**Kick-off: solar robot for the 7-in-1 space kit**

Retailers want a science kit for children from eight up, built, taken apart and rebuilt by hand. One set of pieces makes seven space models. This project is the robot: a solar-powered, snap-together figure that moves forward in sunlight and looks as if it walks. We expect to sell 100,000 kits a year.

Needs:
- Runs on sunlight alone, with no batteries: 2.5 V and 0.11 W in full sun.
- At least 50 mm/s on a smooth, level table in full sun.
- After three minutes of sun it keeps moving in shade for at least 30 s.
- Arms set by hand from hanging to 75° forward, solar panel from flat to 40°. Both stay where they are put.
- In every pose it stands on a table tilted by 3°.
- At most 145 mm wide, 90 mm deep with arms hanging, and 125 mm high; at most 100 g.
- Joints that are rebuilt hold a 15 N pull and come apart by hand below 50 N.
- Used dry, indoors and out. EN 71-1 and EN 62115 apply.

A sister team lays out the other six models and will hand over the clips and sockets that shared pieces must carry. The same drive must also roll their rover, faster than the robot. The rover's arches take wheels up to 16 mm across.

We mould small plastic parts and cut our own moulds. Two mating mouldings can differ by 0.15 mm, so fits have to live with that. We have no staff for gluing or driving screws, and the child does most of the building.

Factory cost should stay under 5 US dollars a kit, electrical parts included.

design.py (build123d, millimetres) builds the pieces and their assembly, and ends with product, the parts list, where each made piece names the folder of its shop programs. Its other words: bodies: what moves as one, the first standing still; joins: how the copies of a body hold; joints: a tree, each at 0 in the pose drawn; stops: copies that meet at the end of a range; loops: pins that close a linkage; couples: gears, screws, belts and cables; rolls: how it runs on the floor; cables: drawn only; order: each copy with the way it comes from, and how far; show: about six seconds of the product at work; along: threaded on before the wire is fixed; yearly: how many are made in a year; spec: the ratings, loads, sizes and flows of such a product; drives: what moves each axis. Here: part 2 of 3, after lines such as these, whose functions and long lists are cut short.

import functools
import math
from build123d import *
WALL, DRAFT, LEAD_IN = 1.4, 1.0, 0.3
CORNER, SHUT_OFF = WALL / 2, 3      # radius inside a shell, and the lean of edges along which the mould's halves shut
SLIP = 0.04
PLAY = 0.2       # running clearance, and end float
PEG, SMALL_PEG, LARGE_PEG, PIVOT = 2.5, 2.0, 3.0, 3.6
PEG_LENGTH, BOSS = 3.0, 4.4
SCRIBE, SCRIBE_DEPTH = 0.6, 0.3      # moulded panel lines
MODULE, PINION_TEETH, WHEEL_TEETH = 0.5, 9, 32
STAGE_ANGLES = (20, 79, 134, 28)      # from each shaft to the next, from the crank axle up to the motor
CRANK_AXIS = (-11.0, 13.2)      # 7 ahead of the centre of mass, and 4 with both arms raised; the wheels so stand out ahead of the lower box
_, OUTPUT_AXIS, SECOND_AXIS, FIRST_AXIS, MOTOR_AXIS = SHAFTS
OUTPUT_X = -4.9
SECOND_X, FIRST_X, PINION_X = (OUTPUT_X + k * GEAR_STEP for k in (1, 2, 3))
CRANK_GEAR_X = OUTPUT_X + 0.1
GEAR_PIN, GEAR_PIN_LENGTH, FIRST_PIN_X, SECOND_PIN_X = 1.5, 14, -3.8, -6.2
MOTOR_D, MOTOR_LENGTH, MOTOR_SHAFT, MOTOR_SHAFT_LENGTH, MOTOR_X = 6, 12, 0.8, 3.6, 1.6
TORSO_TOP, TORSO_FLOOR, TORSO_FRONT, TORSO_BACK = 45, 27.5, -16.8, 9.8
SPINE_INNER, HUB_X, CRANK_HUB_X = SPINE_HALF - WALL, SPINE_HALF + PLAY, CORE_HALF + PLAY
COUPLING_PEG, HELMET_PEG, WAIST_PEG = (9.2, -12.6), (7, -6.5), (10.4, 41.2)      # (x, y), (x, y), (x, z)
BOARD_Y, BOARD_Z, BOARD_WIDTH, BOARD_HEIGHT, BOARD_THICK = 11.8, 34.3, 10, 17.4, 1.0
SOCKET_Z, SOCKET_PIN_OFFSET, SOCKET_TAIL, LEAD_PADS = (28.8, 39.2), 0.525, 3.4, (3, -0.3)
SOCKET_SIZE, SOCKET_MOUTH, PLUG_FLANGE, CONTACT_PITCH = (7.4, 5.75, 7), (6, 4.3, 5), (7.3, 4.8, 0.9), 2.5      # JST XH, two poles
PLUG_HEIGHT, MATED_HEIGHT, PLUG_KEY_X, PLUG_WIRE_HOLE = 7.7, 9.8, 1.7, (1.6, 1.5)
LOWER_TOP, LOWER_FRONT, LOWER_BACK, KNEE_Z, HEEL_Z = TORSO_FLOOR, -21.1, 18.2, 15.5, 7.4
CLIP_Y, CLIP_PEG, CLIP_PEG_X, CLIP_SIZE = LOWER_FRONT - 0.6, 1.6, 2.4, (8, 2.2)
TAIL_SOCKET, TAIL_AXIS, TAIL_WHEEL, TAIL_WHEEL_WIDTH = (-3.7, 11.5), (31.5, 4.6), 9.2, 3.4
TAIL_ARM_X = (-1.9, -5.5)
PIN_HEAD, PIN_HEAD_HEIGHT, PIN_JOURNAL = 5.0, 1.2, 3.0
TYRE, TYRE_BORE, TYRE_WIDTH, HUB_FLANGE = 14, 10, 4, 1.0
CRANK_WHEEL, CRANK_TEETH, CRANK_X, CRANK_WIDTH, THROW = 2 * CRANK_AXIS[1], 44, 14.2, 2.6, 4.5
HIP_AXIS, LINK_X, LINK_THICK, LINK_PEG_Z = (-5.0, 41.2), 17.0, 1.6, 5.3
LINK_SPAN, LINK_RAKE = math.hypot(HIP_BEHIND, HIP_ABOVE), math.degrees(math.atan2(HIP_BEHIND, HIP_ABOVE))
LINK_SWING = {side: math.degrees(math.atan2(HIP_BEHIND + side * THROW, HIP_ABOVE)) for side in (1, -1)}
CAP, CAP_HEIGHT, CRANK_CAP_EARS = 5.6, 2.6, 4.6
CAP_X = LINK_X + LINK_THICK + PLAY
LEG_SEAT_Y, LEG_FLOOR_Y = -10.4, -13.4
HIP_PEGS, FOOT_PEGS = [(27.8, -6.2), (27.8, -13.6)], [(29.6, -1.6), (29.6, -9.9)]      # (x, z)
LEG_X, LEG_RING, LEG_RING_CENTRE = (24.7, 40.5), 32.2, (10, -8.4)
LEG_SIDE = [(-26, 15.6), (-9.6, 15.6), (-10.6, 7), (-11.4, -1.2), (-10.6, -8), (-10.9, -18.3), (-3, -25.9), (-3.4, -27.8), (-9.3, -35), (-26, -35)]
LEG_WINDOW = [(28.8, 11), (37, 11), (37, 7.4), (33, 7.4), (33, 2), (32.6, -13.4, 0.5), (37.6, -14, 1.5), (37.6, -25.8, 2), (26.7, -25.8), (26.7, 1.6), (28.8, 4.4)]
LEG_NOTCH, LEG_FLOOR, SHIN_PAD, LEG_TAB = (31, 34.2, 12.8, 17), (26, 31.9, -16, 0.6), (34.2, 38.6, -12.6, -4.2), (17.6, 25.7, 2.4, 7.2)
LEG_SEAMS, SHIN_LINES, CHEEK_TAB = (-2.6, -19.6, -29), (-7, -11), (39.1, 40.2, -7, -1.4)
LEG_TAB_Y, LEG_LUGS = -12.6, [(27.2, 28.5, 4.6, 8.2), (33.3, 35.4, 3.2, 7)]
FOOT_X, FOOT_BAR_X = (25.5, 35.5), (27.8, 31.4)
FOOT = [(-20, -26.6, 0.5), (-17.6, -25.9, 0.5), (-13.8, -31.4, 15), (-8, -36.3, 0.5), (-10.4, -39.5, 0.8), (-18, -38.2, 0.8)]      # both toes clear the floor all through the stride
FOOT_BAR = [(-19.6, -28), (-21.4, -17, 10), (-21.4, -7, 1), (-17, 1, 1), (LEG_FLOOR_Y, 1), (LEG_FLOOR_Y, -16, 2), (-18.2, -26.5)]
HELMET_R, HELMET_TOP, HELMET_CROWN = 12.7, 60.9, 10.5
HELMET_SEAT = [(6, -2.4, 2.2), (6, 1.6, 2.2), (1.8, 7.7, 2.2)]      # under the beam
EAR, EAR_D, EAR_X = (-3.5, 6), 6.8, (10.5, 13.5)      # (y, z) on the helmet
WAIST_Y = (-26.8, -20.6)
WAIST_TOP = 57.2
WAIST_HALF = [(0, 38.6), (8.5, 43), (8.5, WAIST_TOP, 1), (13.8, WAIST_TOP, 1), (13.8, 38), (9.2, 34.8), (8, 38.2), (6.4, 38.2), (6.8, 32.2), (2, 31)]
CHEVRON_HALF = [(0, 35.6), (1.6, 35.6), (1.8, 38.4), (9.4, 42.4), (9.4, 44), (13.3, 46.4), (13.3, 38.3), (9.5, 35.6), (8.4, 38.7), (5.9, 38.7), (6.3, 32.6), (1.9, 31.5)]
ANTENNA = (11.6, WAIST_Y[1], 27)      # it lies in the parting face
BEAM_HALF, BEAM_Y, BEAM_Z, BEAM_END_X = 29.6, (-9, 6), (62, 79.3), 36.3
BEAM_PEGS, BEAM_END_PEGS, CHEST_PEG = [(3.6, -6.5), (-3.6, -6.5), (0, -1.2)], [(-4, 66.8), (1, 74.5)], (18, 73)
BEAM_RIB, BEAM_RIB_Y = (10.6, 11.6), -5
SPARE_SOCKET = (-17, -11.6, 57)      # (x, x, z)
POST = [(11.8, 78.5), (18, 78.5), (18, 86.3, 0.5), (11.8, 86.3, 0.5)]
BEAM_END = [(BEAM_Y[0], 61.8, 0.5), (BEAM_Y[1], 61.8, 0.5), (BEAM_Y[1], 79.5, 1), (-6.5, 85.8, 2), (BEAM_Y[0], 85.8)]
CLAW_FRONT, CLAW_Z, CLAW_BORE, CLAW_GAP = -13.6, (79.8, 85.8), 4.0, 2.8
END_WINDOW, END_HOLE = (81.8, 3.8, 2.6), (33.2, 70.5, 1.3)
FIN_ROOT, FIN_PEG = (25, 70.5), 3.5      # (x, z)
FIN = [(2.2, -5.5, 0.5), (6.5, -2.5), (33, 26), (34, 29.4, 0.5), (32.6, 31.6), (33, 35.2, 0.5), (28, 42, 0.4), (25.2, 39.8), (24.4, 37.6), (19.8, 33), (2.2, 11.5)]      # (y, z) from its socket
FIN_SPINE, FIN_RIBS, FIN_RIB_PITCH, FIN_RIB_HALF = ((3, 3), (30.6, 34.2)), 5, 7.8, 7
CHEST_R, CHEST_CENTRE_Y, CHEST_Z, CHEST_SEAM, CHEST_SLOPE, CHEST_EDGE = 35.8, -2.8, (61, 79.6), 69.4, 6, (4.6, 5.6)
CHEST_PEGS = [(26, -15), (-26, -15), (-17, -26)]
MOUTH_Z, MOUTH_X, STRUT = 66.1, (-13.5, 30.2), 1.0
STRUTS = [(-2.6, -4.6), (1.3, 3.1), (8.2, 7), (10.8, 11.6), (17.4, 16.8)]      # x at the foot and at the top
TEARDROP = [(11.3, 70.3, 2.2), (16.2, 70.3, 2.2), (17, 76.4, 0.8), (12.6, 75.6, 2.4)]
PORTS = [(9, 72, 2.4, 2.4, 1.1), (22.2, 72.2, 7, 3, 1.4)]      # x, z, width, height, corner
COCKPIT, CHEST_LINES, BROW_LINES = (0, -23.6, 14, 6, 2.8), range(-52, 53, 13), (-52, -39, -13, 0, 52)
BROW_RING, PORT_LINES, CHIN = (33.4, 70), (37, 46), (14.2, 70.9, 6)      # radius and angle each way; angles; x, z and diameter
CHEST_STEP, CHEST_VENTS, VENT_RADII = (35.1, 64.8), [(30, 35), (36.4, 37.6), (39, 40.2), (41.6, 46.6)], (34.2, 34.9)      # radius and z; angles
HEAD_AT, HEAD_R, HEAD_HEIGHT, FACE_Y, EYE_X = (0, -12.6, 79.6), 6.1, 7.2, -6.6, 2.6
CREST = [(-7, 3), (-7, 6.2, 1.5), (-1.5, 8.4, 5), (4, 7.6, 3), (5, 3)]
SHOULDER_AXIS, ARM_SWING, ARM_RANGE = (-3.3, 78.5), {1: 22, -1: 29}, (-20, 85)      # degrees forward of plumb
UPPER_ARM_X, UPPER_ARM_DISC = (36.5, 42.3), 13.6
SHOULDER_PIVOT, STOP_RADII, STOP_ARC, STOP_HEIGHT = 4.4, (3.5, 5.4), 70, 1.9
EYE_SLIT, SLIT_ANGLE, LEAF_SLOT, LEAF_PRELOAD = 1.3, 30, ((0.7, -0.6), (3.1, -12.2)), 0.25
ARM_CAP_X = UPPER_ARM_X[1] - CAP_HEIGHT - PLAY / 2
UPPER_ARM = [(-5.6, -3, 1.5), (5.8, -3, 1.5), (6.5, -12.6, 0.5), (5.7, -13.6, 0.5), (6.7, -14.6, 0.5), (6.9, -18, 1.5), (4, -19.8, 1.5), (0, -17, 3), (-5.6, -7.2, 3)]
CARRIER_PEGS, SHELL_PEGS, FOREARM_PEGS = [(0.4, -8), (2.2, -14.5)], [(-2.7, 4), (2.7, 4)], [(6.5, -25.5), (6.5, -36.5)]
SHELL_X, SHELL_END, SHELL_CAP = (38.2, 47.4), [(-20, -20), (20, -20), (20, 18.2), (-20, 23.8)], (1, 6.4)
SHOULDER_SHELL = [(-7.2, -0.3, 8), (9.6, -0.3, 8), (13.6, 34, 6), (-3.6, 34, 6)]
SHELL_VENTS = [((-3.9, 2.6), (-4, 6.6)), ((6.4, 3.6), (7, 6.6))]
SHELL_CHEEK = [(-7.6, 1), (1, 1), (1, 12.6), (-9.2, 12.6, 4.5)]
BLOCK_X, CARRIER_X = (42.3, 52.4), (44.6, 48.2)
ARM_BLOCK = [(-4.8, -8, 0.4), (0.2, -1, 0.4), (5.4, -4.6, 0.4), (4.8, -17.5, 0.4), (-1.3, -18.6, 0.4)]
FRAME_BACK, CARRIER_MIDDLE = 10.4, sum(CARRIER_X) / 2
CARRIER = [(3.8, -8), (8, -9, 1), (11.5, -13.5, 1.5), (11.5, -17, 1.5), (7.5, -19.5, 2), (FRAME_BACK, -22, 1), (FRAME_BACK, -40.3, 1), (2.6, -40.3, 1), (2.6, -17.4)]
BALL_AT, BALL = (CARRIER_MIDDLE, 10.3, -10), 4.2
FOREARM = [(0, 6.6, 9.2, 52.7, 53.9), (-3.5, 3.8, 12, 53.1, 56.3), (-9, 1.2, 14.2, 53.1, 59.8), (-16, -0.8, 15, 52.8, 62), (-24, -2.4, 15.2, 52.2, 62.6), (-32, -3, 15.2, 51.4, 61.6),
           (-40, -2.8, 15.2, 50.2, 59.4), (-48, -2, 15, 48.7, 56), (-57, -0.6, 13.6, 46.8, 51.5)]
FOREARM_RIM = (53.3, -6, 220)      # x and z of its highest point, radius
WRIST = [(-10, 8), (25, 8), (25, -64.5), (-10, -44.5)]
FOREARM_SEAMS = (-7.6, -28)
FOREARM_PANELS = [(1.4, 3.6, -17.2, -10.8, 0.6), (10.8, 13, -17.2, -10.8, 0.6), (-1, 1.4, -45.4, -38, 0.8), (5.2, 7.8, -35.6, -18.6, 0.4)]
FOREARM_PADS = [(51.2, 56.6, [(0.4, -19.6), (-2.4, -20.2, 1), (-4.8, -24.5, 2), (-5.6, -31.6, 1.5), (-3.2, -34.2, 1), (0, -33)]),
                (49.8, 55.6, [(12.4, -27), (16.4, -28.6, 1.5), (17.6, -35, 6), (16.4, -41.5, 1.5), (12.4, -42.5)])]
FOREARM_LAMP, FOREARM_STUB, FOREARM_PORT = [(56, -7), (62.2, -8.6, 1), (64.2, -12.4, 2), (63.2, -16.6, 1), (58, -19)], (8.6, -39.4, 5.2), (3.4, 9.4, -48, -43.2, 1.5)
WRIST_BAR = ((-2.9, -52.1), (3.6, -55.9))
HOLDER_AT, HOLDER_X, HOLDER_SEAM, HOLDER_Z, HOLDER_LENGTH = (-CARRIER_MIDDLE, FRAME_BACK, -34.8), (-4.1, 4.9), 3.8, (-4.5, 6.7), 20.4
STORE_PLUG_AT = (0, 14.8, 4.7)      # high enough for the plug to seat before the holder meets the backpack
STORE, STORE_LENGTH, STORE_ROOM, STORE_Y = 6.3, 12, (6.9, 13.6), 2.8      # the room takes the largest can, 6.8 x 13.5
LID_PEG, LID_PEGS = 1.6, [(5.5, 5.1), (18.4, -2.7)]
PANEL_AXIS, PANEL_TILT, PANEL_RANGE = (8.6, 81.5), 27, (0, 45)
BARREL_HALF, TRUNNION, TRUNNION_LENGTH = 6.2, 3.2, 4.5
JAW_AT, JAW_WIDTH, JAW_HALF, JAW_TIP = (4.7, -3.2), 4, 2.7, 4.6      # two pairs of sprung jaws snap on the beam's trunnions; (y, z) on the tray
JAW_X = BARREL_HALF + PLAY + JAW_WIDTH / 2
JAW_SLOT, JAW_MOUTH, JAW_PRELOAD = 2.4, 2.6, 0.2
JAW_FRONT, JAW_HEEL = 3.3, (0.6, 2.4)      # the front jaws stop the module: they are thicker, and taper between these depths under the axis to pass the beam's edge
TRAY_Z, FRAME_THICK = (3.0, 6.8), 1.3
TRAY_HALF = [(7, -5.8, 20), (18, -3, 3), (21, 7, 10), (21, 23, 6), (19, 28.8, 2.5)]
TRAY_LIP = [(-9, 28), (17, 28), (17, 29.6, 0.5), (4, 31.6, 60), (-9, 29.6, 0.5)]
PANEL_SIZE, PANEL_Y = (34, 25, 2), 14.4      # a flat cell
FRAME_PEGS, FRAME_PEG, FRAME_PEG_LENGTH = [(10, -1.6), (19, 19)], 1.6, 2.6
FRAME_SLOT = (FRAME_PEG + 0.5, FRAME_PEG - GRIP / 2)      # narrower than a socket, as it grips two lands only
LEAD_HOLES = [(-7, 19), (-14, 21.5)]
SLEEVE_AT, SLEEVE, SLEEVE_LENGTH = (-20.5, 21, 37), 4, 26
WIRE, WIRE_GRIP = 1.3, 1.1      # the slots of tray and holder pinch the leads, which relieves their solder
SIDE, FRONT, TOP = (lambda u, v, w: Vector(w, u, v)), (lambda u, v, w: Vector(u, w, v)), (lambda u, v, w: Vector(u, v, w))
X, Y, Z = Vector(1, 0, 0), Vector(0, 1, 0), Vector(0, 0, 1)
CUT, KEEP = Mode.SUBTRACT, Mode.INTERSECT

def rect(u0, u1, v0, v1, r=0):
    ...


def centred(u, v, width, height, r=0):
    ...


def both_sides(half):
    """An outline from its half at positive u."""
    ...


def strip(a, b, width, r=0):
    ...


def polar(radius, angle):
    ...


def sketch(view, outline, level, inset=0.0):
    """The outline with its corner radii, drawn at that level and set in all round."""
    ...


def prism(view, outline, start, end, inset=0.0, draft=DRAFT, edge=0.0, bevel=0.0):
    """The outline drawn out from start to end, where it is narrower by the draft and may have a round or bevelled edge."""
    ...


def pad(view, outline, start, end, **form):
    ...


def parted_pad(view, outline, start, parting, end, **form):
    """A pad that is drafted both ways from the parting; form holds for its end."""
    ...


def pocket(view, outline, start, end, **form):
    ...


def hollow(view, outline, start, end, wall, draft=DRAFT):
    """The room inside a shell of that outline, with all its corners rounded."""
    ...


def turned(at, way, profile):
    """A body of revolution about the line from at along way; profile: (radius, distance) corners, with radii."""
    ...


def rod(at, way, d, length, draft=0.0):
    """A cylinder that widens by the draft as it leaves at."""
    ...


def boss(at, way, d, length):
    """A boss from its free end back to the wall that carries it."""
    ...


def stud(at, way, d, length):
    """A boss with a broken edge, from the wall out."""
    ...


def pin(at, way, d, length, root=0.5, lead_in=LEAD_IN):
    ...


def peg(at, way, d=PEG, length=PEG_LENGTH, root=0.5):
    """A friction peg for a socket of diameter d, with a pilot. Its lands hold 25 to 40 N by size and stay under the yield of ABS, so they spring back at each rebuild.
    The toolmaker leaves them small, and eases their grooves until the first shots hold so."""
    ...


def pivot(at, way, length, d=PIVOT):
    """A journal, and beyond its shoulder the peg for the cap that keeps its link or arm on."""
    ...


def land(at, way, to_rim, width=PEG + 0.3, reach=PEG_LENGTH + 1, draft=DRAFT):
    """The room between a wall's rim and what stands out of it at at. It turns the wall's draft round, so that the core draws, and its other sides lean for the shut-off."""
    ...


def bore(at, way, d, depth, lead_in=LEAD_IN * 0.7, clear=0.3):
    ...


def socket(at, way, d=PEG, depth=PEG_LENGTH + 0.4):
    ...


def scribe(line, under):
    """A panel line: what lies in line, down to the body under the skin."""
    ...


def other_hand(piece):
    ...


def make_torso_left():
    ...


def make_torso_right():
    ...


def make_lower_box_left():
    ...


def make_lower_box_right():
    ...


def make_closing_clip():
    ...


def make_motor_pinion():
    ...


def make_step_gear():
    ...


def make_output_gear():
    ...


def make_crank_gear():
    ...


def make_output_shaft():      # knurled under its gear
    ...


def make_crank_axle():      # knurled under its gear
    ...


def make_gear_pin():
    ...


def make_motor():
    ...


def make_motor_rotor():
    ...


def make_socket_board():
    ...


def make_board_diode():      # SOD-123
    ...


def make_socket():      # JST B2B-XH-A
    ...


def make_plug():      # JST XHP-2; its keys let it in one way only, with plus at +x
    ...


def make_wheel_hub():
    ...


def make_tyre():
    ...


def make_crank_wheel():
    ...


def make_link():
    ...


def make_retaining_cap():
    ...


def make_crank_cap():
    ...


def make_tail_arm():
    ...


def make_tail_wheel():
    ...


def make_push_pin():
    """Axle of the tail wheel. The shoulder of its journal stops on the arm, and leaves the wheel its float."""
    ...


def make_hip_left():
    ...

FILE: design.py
def make_hip_right():
    return other_hand(make_hip_left())


def ring(inset):
    return rod((LEG_X[0] - 10, *LEG_RING_CENTRE), X, 2 * (LEG_RING - inset), 40)


def channel(inset):
    """The leg's stretch of the ring, or the body that lies that far under its skin."""
    return prism(FRONT, rect(*LEG_X, -50, 50), -2, -26, inset=inset) & ring(inset)


def leg_window():
    return prism(FRONT, LEG_WINDOW, -24, LEG_FLOOR_Y, draft=0.6)


def leg_floor():
    """The block that is left as a floor behind the window; its sides lean for the shut-off."""
    return prism(FRONT, rect(*LEG_FLOOR, 0.4), LEG_SEAT_Y, -24, draft=-SHUT_OFF)


def leg_land():
    """Behind the slotted tab."""
    return land((LEG_X[0], LEG_TAB_Y, sum(LEG_TAB[2:]) / 2), -X, Y * (-2 - LEG_TAB_Y), LEG_TAB[3] - LEG_TAB[2] + 0.1, LEG_TAB[1] - LEG_TAB[0])


@functools.cache
def make_leg_left():
    """A segment of the station's ring: a channel that is open to the back."""
    inner, outer = LEG_X
    with BuildPart() as leg:
        add(channel(0))
        chamfer([e for e in leg.edges().filter_by(GeomType.LINE, reverse=True) if e.length > 30], 0.7)
        add(prism(SIDE, LEG_SIDE, inner - 1, outer + 1, draft=0), mode=KEEP)
        for z in LEG_SEAMS:
            scribe(prism(FRONT, rect(inner - 1, outer + 1, z - SCRIBE * 0.7, z + SCRIBE * 0.7), -25, -2.5, draft=0.6), channel(SCRIBE_DEPTH))
        for z in SHIN_LINES:
            add(prism(FRONT, centred(inner + 9, z, 14, SCRIBE), -25, -18) - ring(SCRIBE_DEPTH), mode=CUT)
        add(channel(WALL), mode=CUT)
        pad(FRONT, rect(*CHEEK_TAB), -12, -8.8)
        # Floor behind the slot, with the sockets for hip and foot
        add(leg_floor() & ring(0.8))
        add(leg_window(), mode=CUT)
        pocket(FRONT, rect(*LEG_NOTCH), -18, -8)
        for x, z in HIP_PEGS:
            socket((x, LEG_SEAT_Y, z), -Y, SMALL_PEG, PEG_LENGTH + 0.1)
        for x, z in FOOT_PEGS:
            socket((x, LEG_FLOOR_Y, z), Y, SMALL_PEG, PEG_LENGTH + 0.1)
        # Shin pad, lugs and the slotted tab that join the ring in the other models
        add(prism(FRONT, rect(*SHIN_PAD, 0.8), -18, -25) & ring(-0.5) - ring(0.6))
        for lug in LEG_LUGS:
            add(prism(FRONT, rect(*lug), -14, -25) & ring(-1.8) - ring(0.6))
        add(leg_land(), mode=CUT)
        pad(FRONT, rect(*LEG_TAB, 0.5), LEG_TAB_Y, LEG_TAB_Y - WALL)
        pocket(FRONT, rect(19.6, 21, 3.5, 6.1), -14.5, -12)
    return leg.part


def make_leg_right():
    return other_hand(make_leg_left())


@functools.cache
def make_foot_left():
    inner, outer = FOOT_X
    with BuildPart() as foot:
        parted_pad(SIDE, FOOT, inner, FOOT_PEGS[0][0], outer, bevel=0.8)
        parted_pad(SIDE, FOOT_BAR, FOOT_BAR_X[0], FOOT_PEGS[0][0], FOOT_BAR_X[1])
        pocket(SIDE, FOOT, inner - 0.1, outer - WALL, inset=1.2)
        pocket(SIDE, [(-19.8, -19), (-19.8, -7.6), (-16.4, -1.6), (-15.4, -1.6), (-15.4, -16), (-18.6, -22)], FOOT_BAR_X[0] - 0.1, FOOT_BAR_X[1] - 1.6)
        boss((inner - 2.4, -14.6, -32.6), X, SMALL_PEG, outer - inner + 1.5)
        for x, z in FOOT_PEGS:
            peg((x, LEG_FLOOR_Y, z), Y, SMALL_PEG, PEG_LENGTH - 0.2)
    return foot.part


def make_foot_right():
    return other_hand(make_foot_left())


# ---------------------------------------------------------------- helmet, waist plate, beam and fins

def make_helmet():
    height, seat = HELMET_TOP - TORSO_TOP, BEAM_Z[0] - TORSO_TOP
    dome = lambda inset, foot: turned((0, 0, 0), Z, [(0, foot), (HELMET_R - inset, foot), (HELMET_R - inset - 0.6, height - inset, HELMET_CROWN - inset), (0, height - inset)])
    with BuildPart() as helmet:
        add(dome(0, 0))
        # Rim of the visor, along its foot and up both sides, and its two pivots
        add(dome(-0.5, 0) & prism(TOP, rect(-15, 15, -15, EAR[0]), 0, 2.8))
        add(dome(-0.4, 0) & prism(TOP, centred(0, EAR[0], 30, 1.6), EAR[1], height - 2.5))
        for side in (1, -1):
            stud((side * EAR_X[0], *EAR), X * side, EAR_D, EAR_X[1] - EAR_X[0])
            add(rod((side * (EAR_X[1] + 0.1), *EAR), X * -side, EAR_D - 2.8, 1, -DRAFT), mode=CUT)
        pad(TOP, both_sides(HELMET_SEAT), height - 4.6, seat)
        pad(TOP, rect(-0.6, 0.6, 6, 8.8), height - 3.6, seat - 0.2)
        add(dome(WALL, -1), mode=CUT)
        pocket(TOP, rect(-1.6, 1.6, 10, 14), -1, 1.6)
        for side in (1, -1):
            add(rod((side * HELMET_PEG[0], 0, 0), Z, BOSS, height, 0.6) & dome(0.5, -1))
            socket((side * HELMET_PEG[0], 0, 0), Z, depth=PEG_LENGTH + 0.5)
            add(rod((side * HELMET_PEG[0], 0, 12), -Z, PEG - 0.8, 9, DRAFT), mode=CUT)
        for x, y in BEAM_PEGS:
            socket((x, y - HELMET_PEG[1], seat), -Z, depth=PEG_LENGTH + 1.6)
    return helmet.part


def make_waist_plate():
    front, back = WAIST_Y
    seat = TORSO_FRONT + 0.15
    with BuildPart() as plate:
        pad(FRONT, both_sides(WAIST_HALF), back, front, bevel=0.3)
        add(prism(SIDE, [(front - 0.05, 20), (back + 1, 20), (back + 1, WAIST_TOP + 0.1), (front - 0.05, WAIST_TOP + 0.1, 2.4)], -15, 15, draft=0), mode=KEEP)
        pad(FRONT, both_sides(CHEVRON_HALF), front + 0.2, front - 0.3)
        pad(FRONT, both_sides([(0, 42.4), (9, 47.4), (9, 42), (0, 37.8)]), back, back - WALL)
        for side in (1, -1):
            pocket(FRONT, rect(side * 9.8, side * 12.5, WAIST_PEG[1], 55.8, 0.3), back + 0.1, front + WALL)
            pocket(FRONT, rect(side * 7, side * 15, 48.2, 49), front - 0.1, front + SCRIBE_DEPTH, draft=0)
            boss((side * WAIST_PEG[0], seat, WAIST_PEG[1]), -Y, BOSS, seat - front - 1)
            peg((side * WAIST_PEG[0], seat, WAIST_PEG[1]), Y)
        pocket(FRONT, both_sides([(0, 37), (5, 39.5), (5.4, 33.2), (1.8, 32.3)]), back + 0.1, front + WALL)
        pocket(FRONT, centred(0, 37, 2, 1.6, 0.3), front - 0.1, front + SCRIBE_DEPTH)
        add(rod(ANTENNA, Z, 1.8, 10.6))
        with Locations(ANTENNA):
            Sphere(1.8)
    return plate.part


def beam_lands():
    """Under the spare socket, the pegs for helmet and beam ends, and the panel's hinge."""
    (front, back), (bottom, top), (left, right, foot) = BEAM_Y, BEAM_Z, SPARE_SOCKET
    (pair_x, pair_y), _, single = BEAM_PEGS
    under = lambda at, way, *size: land(at, way, Y * (front - at[1]), *size, draft=0.6)
    return [under(((left + right) / 2, 0, bottom), -Z, right - left + 0.1, bottom - foot + 1),
            under((0, pair_y, bottom), -Z, 2 * pair_x + PEG + 0.3), under((*single, bottom), -Z),
            under((0, back, top), Z, 2 * (BARREL_HALF + TRUNNION_LENGTH) + 0.1, PANEL_AXIS[1] - top + TRUNNION),
            *(under((side * BEAM_HALF, y, z), X * side) for side in (1, -1) for y, z in BEAM_END_PEGS)]


def make_beam():
    (front, back), (bottom, top) = BEAM_Y, BEAM_Z
    face = rect(-BEAM_HALF, BEAM_HALF, bottom, top, 0.6)
    with BuildPart() as beam:
        pad(FRONT, face, front, back, draft=0.6)
        # Three bays between two ribs, which end short of the open front
        for left, right in ((-BEAM_HALF, WALL - BEAM_RIB[1]), (-BEAM_RIB[0] - WALL, BEAM_RIB[0] + WALL), (BEAM_RIB[1] - WALL, BEAM_HALF)):
            hollow(FRONT, rect(left, right, bottom, top), front - 0.1, back - WALL - 0.2, WALL, draft=0.6)
        pocket(FRONT, rect(-BEAM_HALF / 2, BEAM_HALF / 2, bottom, top), front - 0.1, BEAM_RIB_Y, inset=WALL, draft=0.6)
        add(beam_lands(), mode=CUT)
        pocket(FRONT, centred(0, 70.4, 14.4, 7, 0.3), back + 0.1, back - 0.5)
        stud((0, back, 77), Y, 2.2, 1.6)
        stud((0, back, 64.4), Y, 3.6, 2.6)
        bore((0, back + 2.6, 64.4), -Y, 1.5, 2.6, lead_in=0.1)
        # Spare socket under the right half
        pad(FRONT, rect(*SPARE_SOCKET, bottom + 0.8, 0.4), 0, 2.8)
        for x in (-15.35, -13.25):
            pocket(FRONT, centred(x, 59.3, 1.2, 2.2), 2.9, 1)
        for x, y in BEAM_PEGS:
            peg((x, y, bottom), -Z)
        # Bar of the panel's hinge, with its trunnions
        (y, z), radius = PANEL_AXIS, TRUNNION / 2 + 0.3
        bar = prism(SIDE, [(back - 2.6, top - 0.6), (back - 0.6, top - 0.6), (y + radius, z - radius + 0.1, 1.7), (y + radius, z + radius, 1.8), (y - radius, z + radius + 0.1, 1.7)], -BEAM_HALF, BEAM_HALF, draft=0)
        for end, draft in ((front, DRAFT), (y + radius + 1, 0)):
            add(bar & prism(FRONT, rect(-BARREL_HALF, BARREL_HALF, top - 2, z + 4), back, end, draft=draft))
        for side in (1, -1):
            flip = lambda outline: [(side * p[0], *p[1:]) for p in outline]
            add(pin((side * BARREL_HALF, *PANEL_AXIS), X * side, TRUNNION, TRUNNION_LENGTH))
            pocket(FRONT, flip(rect(15, 19.7, bottom - 1, bottom + 0.5)), back + 0.1, 3)
            pad(FRONT, flip(POST), front, front + 2.8)
            pocket(FRONT, flip(rect(13, 16.8, 82.2, 84.2)), front - 0.1, front + 4)
            stud((side * FIN_ROOT[0], back, FIN_ROOT[1]), Y, 5.6, 2.2)
            socket((side * FIN_ROOT[0], back + 2.2, FIN_ROOT[1]), -Y, FIN_PEG, 5)
            boss((side * CHEST_PEG[0], front, CHEST_PEG[1]), Y, BOSS, back - front - 1)
            socket((side * CHEST_PEG[0], front, CHEST_PEG[1]), Y)
            add(rod((side * CHEST_PEG[0], back - 2, CHEST_PEG[1]), -Y, PEG - 0.8, 10, DRAFT), mode=CUT)
            for y, z in BEAM_END_PEGS:
                peg((side * BEAM_HALF, y, z), X * side, root=0.8)
    return beam.part


def stop_arc(start, end, first, last, play=0):
    """The shoulder's stop lug, as it sweeps from first to last degrees; at 0 it lies just ahead of upright. It has more play inside, where the pivot presses the arm's hub towards it."""
    section = Face(sketch(FRONT, rect(start, end, STOP_RADII[0] - 1.5 * play, STOP_RADII[1] + play), 0))
    return Solid.revolve(section.rotate(Axis.X, first), last - first + STOP_ARC, Axis.X)


def claw_gap():
    middle = ((BEAM_HALF + BEAM_END_X) / 2, sum(CLAW_Z) / 2)
    mouth = CLAW_FRONT - 0.1
    return prism(FRONT, centred(*middle, CLAW_GAP, 8), mouth, BEAM_Y[0]).fuse(rod(FRONT(*middle, BEAM_Y[0]), -Y, CLAW_BORE, BEAM_Y[0] - mouth, DRAFT))


def end_window():
    return prism(FRONT, centred((BEAM_HALF + BEAM_END_X) / 2, *END_WINDOW), BEAM_Y[1], -3)


@functools.cache
def make_beam_end_left():
    with BuildPart() as end:
        pad(SIDE, BEAM_END, BEAM_HALF, BEAM_END_X)
        pad(SIDE, rect(CLAW_FRONT, BEAM_Y[0] + 1, *CLAW_Z, 0.6), BEAM_HALF, BEAM_END_X - 0.1)
        pocket(SIDE, [(-7.6, 63.2), (4.6, 63.2), (4.6, 78.4), (-5, 83.4), (-7.6, 83.4)], BEAM_HALF - 0.1, BEAM_END_X - WALL)
        add(claw_gap(), mode=CUT)
        add(end_window(), mode=CUT)
        bore(FRONT(*END_HOLE[:2], BEAM_Y[1]), -Y, END_HOLE[2], 2)
        for y, z in BEAM_END_PEGS:
            boss((BEAM_HALF, y, z), X, BOSS, BEAM_END_X - BEAM_HALF - 1)
            socket((BEAM_HALF, y, z), X, depth=PEG_LENGTH + 0.2)
            add(rod((BEAM_END_X - WALL, y, z), -X, PEG - 0.6, PEG_LENGTH, DRAFT), mode=CUT)
        pivot((BEAM_END_X, *SHOULDER_AXIS), X, ARM_CAP_X - BEAM_END_X, SHOULDER_PIVOT)
        add(Pos(0, *SHOULDER_AXIS) * stop_arc(BEAM_END_X - 0.3, BEAM_END_X + STOP_HEIGHT, 0, 0))
    return end.part


def make_beam_end_right():
    return other_hand(make_beam_end_left())

@functools.cache
def make_fin_left():
    root, tip = (Vector(*p) for p in FIN_SPINE)
    along = (tip - root).normalized()
    across = along.cross(Z)
    spot = lambda a, b: tuple(root + along * a + across * b)[:2]
    length, half = (tip - root).length, FIN_RIB_HALF
    # The cross ribs fall away from the spine to both edges
    roof = prism(lambda u, v, w: SIDE(*spot(w, u), v), both_sides([(0, -2.5), (half, -0.4), (half, 1)]), 0, length + 1, draft=0) & prism(SIDE, FIN, 1, -3, inset=0.2)
    with BuildPart() as fin:
        pad(SIDE, FIN, 0, WALL)
        pad(SIDE, strip(spot(0, 0), spot(length, 0), 1.2), 0.5, -2.6)
        for k in range(FIN_RIBS):
            at = FIN_RIB_PITCH * (k + 1)
            add(prism(SIDE, strip(spot(at, -half - 1), spot(at, half + 1), 1), 0.5, -3) & roof)
            if k < FIN_RIBS - 1:
                pad(SIDE, strip(spot(at + FIN_RIB_PITCH / 2, -3.4), spot(at + FIN_RIB_PITCH / 2, 3.4), 1), 0.5, -0.9)
                pocket(SIDE, strip(spot(at + 2.4, -3.4), spot(at + 2.4, 3.4), 1), WALL + 0.1, WALL - SCRIBE_DEPTH)
        parted_pad(SIDE, rect(2.2, 4.8, -2.2, 2.6), -2.1, 0, 2.1)
        peg((0, 2.2, 0), -Y, FIN_PEG, root=1)
    return fin.part


def make_fin_right():
    return other_hand(make_fin_left())


# ---------------------------------------------------------------- chest and head

@functools.cache
def chest_body(way, inset):
    """The upper (way 1) or lower (way -1) half of the chest, or the body that lies that far under its skin and runs out through the seam."""
    end, start, slope = CHEST_Z[way > 0], CHEST_SEAM - way * bool(inset), math.radians(CHEST_SLOPE) * (way > 0)
    drum = rod((0, CHEST_CENTRE_Y, start), Z * way, 2 * (CHEST_R - inset), 20, -3)
    drum = drum.split(Plane((0, BEAM_Y[0], end - way * inset), z_dir=(0, -math.sin(slope), way * math.cos(slope))), Keep.BOTTOM)
    drum = drum.fillet(CHEST_EDGE[way > 0] - inset, drum.faces().filter_by(GeomType.PLANE).sort_by(Axis.Z)[-1 if way > 0 else 0].edges())
    return drum & prism(TOP, rect(-60, 60, -60, BEAM_Y[0] - inset), start - way, end + 3 * way, draft=0.6, inset=-0.01)


def chest_room(way):
    """The room inside a half of the chest, rounded where it meets the back wall."""
    room = chest_body(way, WALL).solid()
    back = room.faces().sort_by(Axis.Y)[-1]
    return room.fillet(CORNER, back.edges().sort_by(Axis((0, 0, 0), Z * way))[1:])


def chest_lands():
    """Under the pegs that plug into the beam."""
    return [land((side * CHEST_PEG[0], BEAM_Y[0], CHEST_PEG[1]), Y, Z * (CHEST_SEAM - CHEST_PEG[1]), draft=0.6) for side in (1, -1)]


def chest_sides(way):
    """The latch recess and its lug on each side, at the seam."""
    for side in (1, -1):
        scribe(prism(TOP, rect(side * 30, side * 38, -17, -11.6), CHEST_SEAM - way, CHEST_SEAM + way * 2.6), rod((0, CHEST_CENTRE_Y, CHEST_Z[0]), Z, 2 * CHEST_R - 1, 20))
        pad(TOP, rect(side * 34.2, side * 36.2, -11.2, BEAM_Y[0] - 0.2), CHEST_SEAM, CHEST_SEAM + way * 2)


def chest_line(angle):
    """A panel line over the chest's edge, at that angle from the front."""
    return strip(*(tuple(Vector(*polar(radius, angle - 90)) + Y * CHEST_CENTRE_Y)[:2] for radius in (BROW_RING[0] + 0.2, CHEST_R + 1)), SCRIBE)


def chest_arc(first, last, inner, outer, start, end):
    """An arc round the chest between these angles from the front. It widens from z = start, inside the chest, to z = end."""
    flare = abs(end - start) * math.tan(math.radians(DRAFT))
    section = Face(sketch(FRONT, [(inner, start), (outer, start), (outer + flare, end), (inner - flare, end)], 0))
    return Pos(0, CHEST_CENTRE_Y) * Solid.revolve(section.rotate(Axis.Z, first - 90), last - first, Axis.Z)


def chest_ports():
    """The three holes in the chest's left front."""
    return [prism(FRONT, outline, -42, end) for outline, end in ((TEARDROP, -30), (centred(*PORTS[0]), -33), (centred(*PORTS[1]), -24))]


def mouth_gaps():
    """The mouth between its struts, and under the chin of the teardrop port."""
    top = CHEST_SEAM + 1
    mouth = prism(FRONT, [(MOUTH_X[0], MOUTH_Z, 2.2), (MOUTH_X[1], MOUTH_Z, 2.2), (MOUTH_X[1] + 0.2, top), (MOUTH_X[0] - 0.2, top)], -42, -18, draft=0)
    return mouth.cut(rod(FRONT(*CHIN[:2], -43), Y, CHIN[2], 26), *[prism(FRONT, [(foot - STRUT / 2, MOUTH_Z - 0.1), (foot + STRUT / 2, MOUTH_Z - 0.1), (head + STRUT / 2, top + 0.1), (head - STRUT / 2, top + 0.1)], -43, -17, draft=0) for foot, head in STRUTS])


def make_chest_upper():
    top, skin = CHEST_Z[1], chest_body(1, 0.4)
    with BuildPart() as chest:
        add(chest_body(1, 0))
        chest_sides(1)
        for side in (1, -1):
            scribe(prism(TOP, strip((side * 14.6, -33), (side * 15.6, -12), 1.3), top + 1, 72), skin)
            scribe(prism(TOP, centred(side * 18.2, -27.6, 1.8, 6, 0.7), top + 1, 72), skin)
            pad(TOP, centred(side * 23, -11.4, 6, 2.4, 0.3), top - 1.2, top + 1.4)
            pocket(TOP, centred(side * 22.4, -11.4, 1.4, 3), top + 1.5, top + 0.3)
        for angle in BROW_LINES:
            scribe(prism(TOP, chest_line(angle), top + 1, CHEST_SEAM + 0.9, draft=0.6), chest_body(1, SCRIBE_DEPTH))
        for angle in PORT_LINES:
            scribe(prism(TOP, chest_line(angle), top + 1, PORTS[1][1] + 1.8, draft=0.6), chest_body(1, SCRIBE_DEPTH))
        scribe(chest_arc(-BROW_RING[1], BROW_RING[1], BROW_RING[0], BROW_RING[0] + SCRIBE - 0.1, CHEST_SEAM + 2, top + 1), chest_body(1, SCRIBE_DEPTH))
        pad(TOP, centred(0, -14.4, 11, 9.4, 3), top - 2, HEAD_AT[2])
        add(chest_room(1), mode=CUT)
        pocket(TOP, centred(*COCKPIT), top, top - 5)
        add(chest_ports(), mode=CUT)
        for x, y in CHEST_PEGS:
            add(rod((x, y, CHEST_SEAM), Z, BOSS - 0.4, 12, 0.6) & chest_body(1, 0.7))
            socket((x, y, CHEST_SEAM), Z, SMALL_PEG)
        peg(HEAD_AT, Z)
        add(chest_lands(), mode=CUT)
        for side in (1, -1):
            peg((side * CHEST_PEG[0], BEAM_Y[0], CHEST_PEG[1]), Y, root=0.9)
    return chest.part


def make_chest_lower():
    bottom = CHEST_Z[0]
    step = rod((0, CHEST_CENTRE_Y, CHEST_SEAM), -Z, 2 * CHEST_STEP[0], 10)
    with BuildPart() as chest:
        add(chest_body(-1, 0))
        add(chest_arc(-90, 90, CHEST_STEP[0], CHEST_R + 1, CHEST_STEP[1], bottom), mode=CUT)
        chest_sides(-1)
        for angle in CHEST_LINES:
            scribe(prism(TOP, chest_line(angle), bottom - 1, MOUTH_Z + 0.1, draft=0) - step, chest_body(-1, SCRIBE_DEPTH))
        for first, last in CHEST_VENTS:
            scribe(chest_arc(first, last, *VENT_RADII, CHEST_STEP[1], bottom), chest_body(-1, SCRIBE_DEPTH))
        add(chest_room(-1), mode=CUT)
        add(mouth_gaps().solids(), mode=CUT)
        for x, y in CHEST_PEGS:
            boss((x, y, CHEST_SEAM), -Z, BOSS - 0.8, CHEST_SEAM - bottom - 0.8)
            peg((x, y, CHEST_SEAM), Z, SMALL_PEG)
    return chest.part


def make_head():
    dome = lambda inset, foot: turned((0, 0, 0), Z, [(0, foot), (HEAD_R - inset, foot), (HEAD_R - 0.3 - inset, HEAD_HEIGHT - inset, 5 - inset), (0, HEAD_HEIGHT - inset)])
    with BuildPart() as head:
        add(dome(0, 0))
        add(prism(SIDE, CREST, -3, 3, draft=0) & prism(TOP, rect(-2, 2, -9, 9), 2, 10))
        add(prism(FRONT, rect(-4.8, 4.8, -1, 3.8, 0.8), -2, FACE_Y) & prism(TOP, rect(-4.75, 4.75, -9, 0), 0, 5, draft=2))
        for side in (1, -1):
            scribe(prism(TOP, strip((side * 3.9, -2.2), (side * 3.5, 0.6), 0.7), HEAD_HEIGHT + 1, 4), dome(0.25, -1))
        add(dome(1.25, -1), mode=CUT)
        # Visor with two eyes, and the lamp in the crest
        pocket(FRONT, rect(-3.8, 3.8, 0.5, 2.9, 0.5), FACE_Y - 0.6, FACE_Y + 0.7)
        for side in (1, -1):
            stud((side * EYE_X, FACE_Y + 0.7, 1.7), -Y, 2.6, 0.55)
        pocket(FRONT, centred(0, 4.7, 2, 1.8, 0.3), FACE_Y - 0.6, FACE_Y + 0.4)
        boss((0, 0, 0), Z, BOSS, HEAD_HEIGHT - 0.7)
        socket((0, 0, 0), Z, depth=HEAD_HEIGHT - 1.4)
    return head.part


# ---------------------------------------------------------------- arms

@functools.cache
def make_upper_arm_left():
    inner, outer = UPPER_ARM_X
    cap_seat = ARM_CAP_X - PLAY / 2
    with BuildPart() as arm:
        add(turned((inner, 0, 0), X, [(0, 0), (UPPER_ARM_DISC / 2, 0), (UPPER_ARM_DISC / 2 - 0.1, outer - inner, 0.8), (0, outer - inner)]))
        pad(SIDE, UPPER_ARM, inner, outer, edge=0.9)
        pocket(SIDE, [(-4, -6.9), (0.2, -6.9), (1.2, -14), (4.2, -14), (4.9, -17.4), (4, -18), (1, -16)], inner - 0.1, outer - WALL)
        add(stop_arc(inner - 0.1, BEAM_END_X + STOP_HEIGHT + PLAY, *ARM_RANGE, PLAY), mode=CUT)
        add(rod((cap_seat, 0, 0), X, CAP + 0.6, CAP_HEIGHT + 1, DRAFT), mode=CUT)
        # A slit and a slot free the arm's back as a leaf spring. The eye is relieved above and below, so that only the leaf gives
        socket((inner, 0, 0), X, SHOULDER_PIVOT - LEAF_PRELOAD, 4)
        pocket(SIDE, rect(-1.3, 2, -SHOULDER_PIVOT / 2 - 0.1, SHOULDER_PIVOT / 2 + 0.1, 0.6), inner - 0.1, cap_seat + 0.1, draft=0)
        pocket(SIDE, strip(polar(1, SLIT_ANGLE), polar(UPPER_ARM_DISC, SLIT_ANGLE), EYE_SLIT), outer + 0.1, inner - 0.1)
        pocket(SIDE, strip(*LEAF_SLOT, EYE_SLIT, EYE_SLIT / 2 - 0.05), outer + 0.1, inner - 0.1)
        for y, z in CARRIER_PEGS:
            peg((outer, y, z), X)
        for y, z in SHELL_PEGS:
            peg((outer, y, z), X, SMALL_PEG, 2.4)
    return arm.part


def make_upper_arm_right():
    return other_hand(make_upper_arm_left())


def shoulder_opening():
    """Room for the upper arm's disc; its edge leans for the shut-off."""
    return rod((UPPER_ARM_X[1] + 0.1, LEAF_PRELOAD, 0), -X, UPPER_ARM_DISC + 2 * (PLAY + LEAF_PRELOAD), 5, SHUT_OFF)


@functools.cache
def make_shoulder_shell_left():
    rim, crest = SHELL_X
    seat = UPPER_ARM_X[1]
    skin = lambda inset, start: prism(SIDE, SHOULDER_SHELL, start, crest - inset, inset=inset, edge=4.6 - inset) & prism(SIDE, SHELL_END, rim - 3, crest + 3, inset=inset)
    with BuildPart() as shell:
        add(skin(0, rim))
        scribe(prism(SIDE, strip((-12, 14.6), (16, 12), SCRIBE), crest + 1, rim - 1, draft=0), skin(SCRIBE_DEPTH, rim - 2))
        for vent in SHELL_VENTS:
            scribe(prism(SIDE, strip(*vent, 1.1), crest + 1, rim + 3), skin(0.4, rim - 2))
        pad(SIDE, SHELL_CHEEK, rim, 43.4, edge=2.2)
        add(turned((crest - 3, *SHELL_CAP), X, [(0, 0), (4.7, 0), (4.6, 3.2, 0.8), (2, 4, 6), (0, 4)]))
        # Clips that join the shell to its twin in the other models
        for z in (17.6, 20.6):
            pad(SIDE, rect(-9, -4.6, z - 0.6, z + 0.6), rim, 42.8, draft=0.6)
        pad(SIDE, rect(-7, -4.6, 17.6, 20.6), rim, 41.4)
        pad(SIDE, rect(10.6, 13.4, 15.2, 16.4), rim, 43, draft=0.6)
        add(skin(WALL, rim - 1), mode=CUT)
        pocket(SIDE, SHELL_CHEEK, rim - 1, 43.4 - WALL, inset=WALL, edge=0.8)
        add(shoulder_opening(), mode=CUT)
        for y, z in SHELL_PEGS:
            add(rod((seat, y, z), X, BOSS - 0.4, 8, 0.6) & skin(0.5, rim))
            socket((seat, y, z), X, SMALL_PEG, 2.7)
        boss((rim + 2, 1.2, 9.8), X, 4.8, crest - rim - 3)
        add(rod((crest - WALL - 0.1, 1.2, 9.8), -X, 2.6, crest - rim, DRAFT), mode=CUT)
    return shell.part


def make_shoulder_shell_right():
    return other_hand(make_shoulder_shell_left())


@functools.cache
def carrier(side):
    inner, outer = BLOCK_X
    with BuildPart() as part:
        parted_pad(SIDE, ARM_BLOCK, inner, CARRIER_MIDDLE, outer, bevel=0.9)
        parted_pad(SIDE, CARRIER, CARRIER_X[0], CARRIER_MIDDLE, CARRIER_X[1])
        pocket(SIDE, ARM_BLOCK, inner - 0.1, outer - WALL, inset=1.2)
        pocket(SIDE, rect(3.9, FRAME_BACK - 1.3, -38.9, -22.8, 0.5), CARRIER_X[0] - 0.1, CARRIER_X[1] - 2)
        with Locations(BALL_AT):
            Sphere(BALL / 2)
        for y, z in CARRIER_PEGS:
            boss((inner, y, z), X, BOSS, outer - inner - 1)
            socket((inner, y, z), X)
            add(rod((outer - WALL, y, z), -X, PEG - 0.6, 6, DRAFT), mode=CUT)
        for y, z in FOREARM_PEGS:
            socket((CARRIER_X[1], y, z), -X, depth=3)
        if side < 0:
            peg((CARRIER_MIDDLE, FRAME_BACK, HOLDER_AT[2]), Y, length=STORE_Y - 0.1, root=0.8)
    return part.part


def make_carrier_left():
    return carrier(1)


def make_carrier_right():
    return other_hand(carrier(-1))


@functools.cache
def forearm_body(inset):
    """The forearm's pod, or the body that lies that far under its skin and runs out through the rim."""
    sections = []
    for z, front, back, rim, crest in FOREARM[inset > 0.8:]:
        middle, half, high = (front + back) / 2, (back - front) / 2 - inset, crest - rim - inset * 1.1
        points = [Vector(rim + high * b, middle + half * a, z) for a, b in ((-1, 0), (-0.84, 0.55), (-0.45, 0.91), (0, 1), (0.45, 0.91), (0.84, 0.55), (1, 0))]
        arch = Edge.make_spline(points, [Vector(1, 0.12, 0), Vector(-1, 0.12, 0)], parameters=list(range(7)))
        past = [p + Vector(-1, way * 0.12, 0) * 1.5 for p, way in ((points[-1], 1), (points[0], -1))] if inset > 0 else []
        corners = [points[-1], *past, points[0]]
        sections.append(Wire([arch, *(Edge.make_line(a, b) for a, b in zip(corners, corners[1:]))]))
    return Solid.make_loft(sections)


def forearm_rim():
    """The drum on which the pod's rim lies."""
    x, z, radius = FOREARM_RIM
    return rod((x - radius, -30, z), Y, 2 * radius, 70).rotate(Axis((x - radius, 0, z), Y), 180)


@functools.cache
def make_forearm_left():
    wrist = lambda inset: prism(SIDE, WRIST, 44, 70, inset=inset)
    skin = forearm_body(0.35)
    with BuildPart() as arm:
        add(forearm_body(0) & wrist(0))
        for z in FOREARM_SEAMS:
            scribe(prism(SIDE, centred(6, z, 30, SCRIBE), 66, 48, draft=0), skin)
        for panel in FOREARM_PANELS:
            scribe(prism(SIDE, rect(*panel), 66, 52), skin)
        for start, end, outline in FOREARM_PADS:
            pad(SIDE, outline, start, end, bevel=0.6)
        add(prism(FRONT, FOREARM_LAMP, 0, 14, draft=0) & prism(SIDE, rect(5.2, 8.8, -20, -5), 55, 66, draft=2))
        pad(SIDE, centred(*FOREARM_STUB, FOREARM_STUB[2], 0.4), 54, 62.4)
        for y, z in ((-0.4, -49.4), (4.4, -52.2)):
            pad(SIDE, strip((y, z), (y - 1.8, z - 3.2), 1.2), 47, 50.6)
        pad(SIDE, strip(*WRIST_BAR, 1.3), 47, 50.4)
        add(forearm_body(WALL) & wrist(WALL), mode=CUT)
        add(forearm_rim(), mode=CUT)
        pocket(SIDE, centred(*FOREARM_STUB[:2], FOREARM_STUB[2] - 2.4, FOREARM_STUB[2] - 2.4), 62.5, 59.6)
        pocket(SIDE, rect(*FOREARM_PORT), 60, 51)
        # Ribs, and the posts that plug into the carrier
        for z, start in ((-6, 53.6), (-12, 54)):
            add(prism(SIDE, centred(7, z, 24, 1.3), 64, start, draft=0.6) & forearm_body(0.7))
        for y, z in FOREARM_PEGS:
            add(rod((CARRIER_X[1], y, z), X, 3.6, 16, 0.6) & prism(SIDE, rect(-9, 20, -50, 0), 40, 54).fuse(forearm_body(0.7)))
            peg((CARRIER_X[1], y, z), -X)
    return arm.part


def make_forearm_right():
    return other_hand(make_forearm_left())


# ---------------------------------------------------------------- solar module and store

def jaw_gap(side):
    """The keyhole between a pair of jaws: lead-in, mouth, seat and slot."""
    y, z = JAW_AT
    start, end = side * (BARREL_HALF + PLAY - 0.1), side * (BARREL_HALF + PLAY + JAW_WIDTH + 0.1)
    half = [(JAW_SLOT / 2, TRAY_Z[0] - z - 0.1, JAW_SLOT / 2 - 0.1), (JAW_SLOT / 2, 0), (JAW_MOUTH / 2, -0.2), (JAW_MOUTH / 2, -1.5), (TRUNNION / 2 + 0.1, -JAW_TIP - 0.1)]
    gap = prism(SIDE, [(y + p[0], z + p[1], *p[2:]) for p in both_sides(half)], start, end, draft=0)
    return gap.fuse(rod((start, y, z), X * side, TRUNNION - JAW_PRELOAD, abs(end - start)))


def stop_jaw(side):
    """What thickens a front jaw."""
    (y, z), root = JAW_AT, TRAY_Z[0] + 0.5
    heel = [(y, root), (y - JAW_FRONT, root), (y - JAW_FRONT, z - JAW_HEEL[0]), (y - JAW_HALF + PLAY, z - JAW_HEEL[1]), (y, z - JAW_HEEL[1])]
    block = prism(TOP, centred(side * JAW_X, y - JAW_FRONT / 2, JAW_WIDTH, JAW_FRONT), root, z - JAW_TIP, draft=0.6)
    return block & prism(SIDE, heel, 0, side * 2 * JAW_X, draft=0)


def frame_pegs():
    """The places of the frame's pegs. The first has a round socket; the others have slots that point at it, so all four go in however the two pieces shrink."""
    spots = [Vector(side * x, y) for x, y in FRAME_PEGS for side in (1, -1)]
    return [Pos(spot) * Rot(0, 0, math.degrees(math.atan2(spot.Y - spots[0].Y, spot.X - spots[0].X))) for spot in spots]


def make_panel_tray():
    bottom, top = TRAY_Z
    outline = both_sides(TRAY_HALF)
    with BuildPart() as tray:
        pad(TOP, outline, top, bottom, edge=1.4)
        pad(TOP, TRAY_LIP, top, bottom + 1.4)
        for side in (1, -1):
            pad(TOP, rect(side * 19.6, side * 22, 6, 14, 0.5), top, bottom + 1)
            pad(TOP, rect(side * 18.6, side * 22.2, 22.9, 26.1, 1.2), top, bottom + 0.6, edge=0.9)
            # Flat, the front jaws stop on the beam's back; tilted, the tray's front edge stops on its top
            pad(TOP, centred(side * JAW_X, JAW_AT[0], JAW_WIDTH, 2 * JAW_HALF), bottom + 0.5, JAW_AT[1] - JAW_TIP, draft=0.6)
            add(stop_jaw(side))
            add(jaw_gap(side), mode=CUT)
        for x in (-2.6, 2.6, 9, 14):
            pad(TOP, centred(x, 17, 1.2, 9), bottom + 0.5, bottom - 1.2)
        pocket(TOP, centred(0, PANEL_Y, PANEL_SIZE[0] + 0.3, PANEL_SIZE[1] + 0.3), top + 0.1, top - PANEL_SIZE[2])
        pocket(TOP, rect(-7, 7, -3.8, 0.4, 1), top + 0.1, bottom + WALL + 0.2)
        for x, y in LEAD_HOLES:
            pocket(TOP, centred(x, y, CONTACT_PITCH + WIRE + 0.2, WIRE_GRIP, 0.5), top, bottom - 1, draft=0)
            pocket(TOP, centred(x, y, 5.4, 3.6, 0.8), top, top - PANEL_SIZE[2] - 0.7)      # room for the solder
        first, *others = frame_pegs()
        with Locations(first):
            socket((0, 0, top), -Z, FRAME_PEG, FRAME_PEG_LENGTH + PLAY)
        with Locations(others):
            slot = centred(0, 0, *FRAME_SLOT, FRAME_SLOT[1] / 2 - 0.02)
            pocket(TOP, slot, top, top - FRAME_PEG_LENGTH - PLAY, draft=0)
            pocket(TOP, slot, top - 0.2, top + 0.1, draft=-45)
    return tray.part


def make_panel_frame():
    with BuildPart() as frame:
        pad(TOP, both_sides(TRAY_HALF), 0, FRAME_THICK, inset=0.3, bevel=0.4)
        pocket(TOP, centred(0, PANEL_Y, PANEL_SIZE[0] - 1.6, PANEL_SIZE[1] - 1.6, 0.6), FRAME_THICK + 0.1, -0.1, draft=10)
        for side in (1, -1):
            pocket(TOP, centred(side * 10, -0.2, 4.4, 1), FRAME_THICK + 0.1, FRAME_THICK - 0.4)
            pocket(TOP, centred(side * 4, -2.4, SCRIBE, 7), FRAME_THICK + 0.1, FRAME_THICK - SCRIBE_DEPTH)
        with Locations(frame_pegs()):
            peg((0, 0, 0), -Z, FRAME_PEG, FRAME_PEG_LENGTH)
    return frame.part


def make_solar_panel():
    with BuildPart() as panel:
        Box(*PANEL_SIZE, align=(Align.CENTER, Align.CENTER, Align.MAX))
    return panel.part


def make_store():
    with BuildPart() as can:
        Cylinder(STORE / 2, STORE_LENGTH, align=(Align.CENTER, Align.CENTER, Align.MIN))
        fillet(can.edges().filter_by(GeomType.CIRCLE), 0.4)
    return can.part


def make_sleeved_diode():
    with BuildPart() as sleeve:
        Cylinder(SLEEVE / 2, SLEEVE_LENGTH, align=(Align.CENTER, Align.CENTER, Align.MIN))
        fillet(sleeve.edges().filter_by(GeomType.CIRCLE), 0.8)
    return sleeve.part


def holder_outline():
    return rect(0, HOLDER_LENGTH, *HOLDER_Z, 0.8)


def holder_openings(depth=0.15, lean=SHUT_OFF):
    """The slot that pinches the leads, and the way for the plug's body, to that depth under the skin. Their mouths lean for the shut-off."""
    y, top, rim = STORE_PLUG_AT[1], HOLDER_Z[1], HOLDER_SEAM + 0.1
    return [prism(SIDE, centred(HOLDER_LENGTH + 1 - depth, 0, 2, WIRE_GRIP), -CONTACT_PITCH / 2 - WIRE / 2 - 0.1, rim, draft=-lean),
            prism(SIDE, centred(y, top + 1 - depth, SOCKET_MOUTH[0], 2), -SOCKET_MOUTH[1] / 2 - SLIP, rim, inset=-SLIP, draft=-lean)]


def make_store_holder():
    (_, y, z), half, end = STORE_PLUG_AT, STORE_ROOM[0] / 2, STORE_Y + STORE_ROOM[1]
    rim = HOLDER_SEAM + 0.1
    with BuildPart() as holder:
        pad(SIDE, holder_outline(), HOLDER_SEAM, HOLDER_X[0], edge=0.6, draft=0.6)
        for rib_z in (2, 3.6):
            pad(SIDE, centred(HOLDER_LENGTH, rib_z, 0.6, 0.9), HOLDER_SEAM, -2.2, draft=0.6)
        # Room for the can and for the sleeved joints behind it
        pocket(SIDE, [(STORE_Y, -half), (end, -half), (end, -1), (HOLDER_LENGTH - 1.1, -1), (HOLDER_LENGTH - 1.1, half), (STORE_Y, half)], HOLDER_SEAM - STORE_ROOM[0], rim, draft=-0.6)
        add(holder_openings(WALL + 0.1, 0.6), mode=CUT)
        add(holder_openings(), mode=CUT)
        # The plug slides in from the side, with its flange under two lips
        pocket(SIDE, rect(y - PLUG_FLANGE[0] / 2, y + PLUG_FLANGE[0] / 2, z, z + PLUG_FLANGE[2]), -PLUG_FLANGE[1] / 2, rim, inset=-0.01, draft=-0.6)
        pocket(SIDE, centred(y, z - 0.8, 4.8, 2.4), -0.6, rim, draft=-0.6)
        for spot in LID_PEGS:
            socket((HOLDER_SEAM, *spot), -X, LID_PEG)
        socket((0, 0, 0), Y, depth=STORE_Y + 0.2)
    return holder.part


def make_store_lid():
    _, y, z = STORE_PLUG_AT
    with BuildPart() as lid:
        pad(SIDE, holder_outline(), HOLDER_SEAM, HOLDER_X[1], edge=0.6)
        pad(SIDE, rect(y - SOCKET_MOUTH[0] / 2, y + SOCKET_MOUTH[0] / 2, z + 0.1, HOLDER_Z[1] - 0.1), HOLDER_SEAM + 0.2, PLUG_FLANGE[1] / 2 + SLIP)
        for spot in LID_PEGS:
            peg((HOLDER_SEAM, *spot), -X, LID_PEG)
    return lid.part


# ---------------------------------------------------------------- places

def on_shaft(x, axis, turn=0):
    """Places a round piece with its z along +x."""
    return Plane.YZ.location * Pos(*axis, x) * Rot(0, 0, turn)


def outward(side, x, axis, turn=0):
    """Places a round piece with its z pointing away from the middle; on the right it is half a turn on."""
    return on_shaft(side * x, axis, turn) * Rot(0, 0 if side > 0 else 180, 0)


LINKS = {side: Pos(0, *HIP_AXIS) * Rot(-LINK_SWING[side], 0, 0) for side in (1, -1)}
LEGS = {side: LINKS[side] * Rot(LINK_RAKE, 0, 0) for side in (1, -1)}
ARMS = {side: Pos(0, *SHOULDER_AXIS) * Rot(-ARM_SWING[side], 0, 0) for side in (1, -1)}
MODULE_AT = Pos(0, *PANEL_AXIS) * Rot(PANEL_TILT, 0, 0) * Pos(0, *JAW_AT).inverse()
STORE_AT = ARMS[-1] * Pos(HOLDER_AT)
BOARD_AT = Plane((0, BOARD_Y, BOARD_Z), x_dir=-X, z_dir=Y).location
PLUG_AT = BOARD_AT * Pos(0, SOCKET_Z[0] - BOARD_Z, BOARD_THICK + MATED_HEIGHT) * Rot(180, 0, 0)
STORE_PLUG = STORE_AT * Pos(STORE_PLUG_AT) * Rot(0, 0, 90)
CAN_AT = STORE_AT * Pos(HOLDER_SEAM - STORE_ROOM[0] + STORE / 2, STORE_Y, 0)

if __name__ == "__main__":
    # Each gear stands with a tooth in a gap of the next
    phases = [0]
    for angle in STAGE_ANGLES:
        phases.append(angle + 180 + (180 - (phases[-1] - angle) * WHEEL_TEETH) / PINION_TEETH)
    step_gear, gear_pin, hub, tyre, crank_wheel, link = make_step_gear(), make_gear_pin(), make_wheel_hub(), make_tyre(), make_crank_wheel(), make_link()
    cap, crank_cap, header, plug = make_retaining_cap(), make_crank_cap(), make_socket(), make_plug()
    assembly = Compound(children=[
        Location() * make_torso_left(),  # Torso left-1
        Location() * make_torso_right(),  # Torso right-1
        Location() * make_lower_box_left(),  # Lower box left-1
        Location() * make_lower_box_right(),  # Lower box right-1
        Pos(0, CLIP_Y, KNEE_Z) * make_closing_clip(),  # Closing clip-1
        on_shaft(MOTOR_X, MOTOR_AXIS) * make_motor(),  # Motor-1
        on_shaft(MOTOR_X, MOTOR_AXIS) * make_motor_rotor(),  # Motor rotor-1
        on_shaft(PINION_X, MOTOR_AXIS, phases[4]) * make_motor_pinion(),  # Motor pinion-1
        on_shaft(FIRST_X, FIRST_AXIS, phases[3]) * step_gear,  # Step gear-1
        on_shaft(SECOND_X, SECOND_AXIS, phases[2]) * step_gear,  # Step gear-2
        on_shaft(FIRST_PIN_X, FIRST_AXIS) * gear_pin,  # Gear pin-1
        on_shaft(SECOND_PIN_X, SECOND_AXIS) * gear_pin,  # Gear pin-2
        on_shaft(OUTPUT_X, OUTPUT_AXIS, phases[1]) * make_output_gear(),  # Output gear-1
        on_shaft(0, OUTPUT_AXIS) * make_output_shaft(),  # Output shaft-1
        on_shaft(CRANK_GEAR_X, CRANK_AXIS, phases[0]) * make_crank_gear(),  # Crank gear-1
        on_shaft(0, CRANK_AXIS) * make_crank_axle(),  # Crank axle-1
        BOARD_AT * make_socket_board(),  # Socket board-1
        *[BOARD_AT * Pos(0, z - BOARD_Z, BOARD_THICK) * header for z in SOCKET_Z],  # Socket
        BOARD_AT * Pos(0, LEAD_PADS[1], BOARD_THICK) * make_board_diode(),  # Board diode-1
        PLUG_AT * plug,  # Plug-1
        *[outward(side, HUB_X, OUTPUT_AXIS) * hub for side in (1, -1)],  # Wheel hub

        *[outward(side, HUB_X + HUB_FLANGE, OUTPUT_AXIS) * tyre for side in (1, -1)],  # Tyre
        *[outward(side, CRANK_X, CRANK_AXIS, 180) * crank_wheel for side in (1, -1)],  # Crank wheel
        *[outward(side, CAP_X, CRANK_AXIS, 180) * Pos(THROW, 0, 0) * crank_cap for side in (1, -1)],  # Crank cap
        *[LINKS[side] * Rot(0, 0, 90 - 90 * side) * Pos(LINK_X, 0, 0) * link for side in (1, -1)],  # Link
        *[outward(side, x, axis) * cap for x, axis in ((CAP_X, HIP_AXIS), (ARM_CAP_X, SHOULDER_AXIS)) for side in (1, -1)],  # Retaining cap
        LEGS[1] * make_hip_left(),  # Hip left-1
        LEGS[-1] * make_hip_right(),  # Hip right-1
        LEGS[1] * make_leg_left(),  # Leg left-1
        LEGS[-1] * make_leg_right(),  # Leg right-1
        LEGS[1] * make_foot_left(),  # Foot left-1
        LEGS[-1] * make_foot_right(),  # Foot right-1
        Location() * make_tail_arm(),  # Tail arm-1
        on_shaft(TAIL_ARM_X[0] + PLAY, TAIL_AXIS) * make_tail_wheel(),  # Tail wheel-1
        on_shaft(TAIL_ARM_X[0] + PIN_JOURNAL, TAIL_AXIS) * make_push_pin(),  # Push pin-1
        Pos(0, HELMET_PEG[1], TORSO_TOP) * make_helmet(),  # Helmet-1
        Location() * make_waist_plate(),  # Waist plate-1
        Location() * make_beam(),  # Beam-1
        Location() * make_beam_end_left(),  # Beam end left-1
        Location() * make_beam_end_right(),  # Beam end right-1
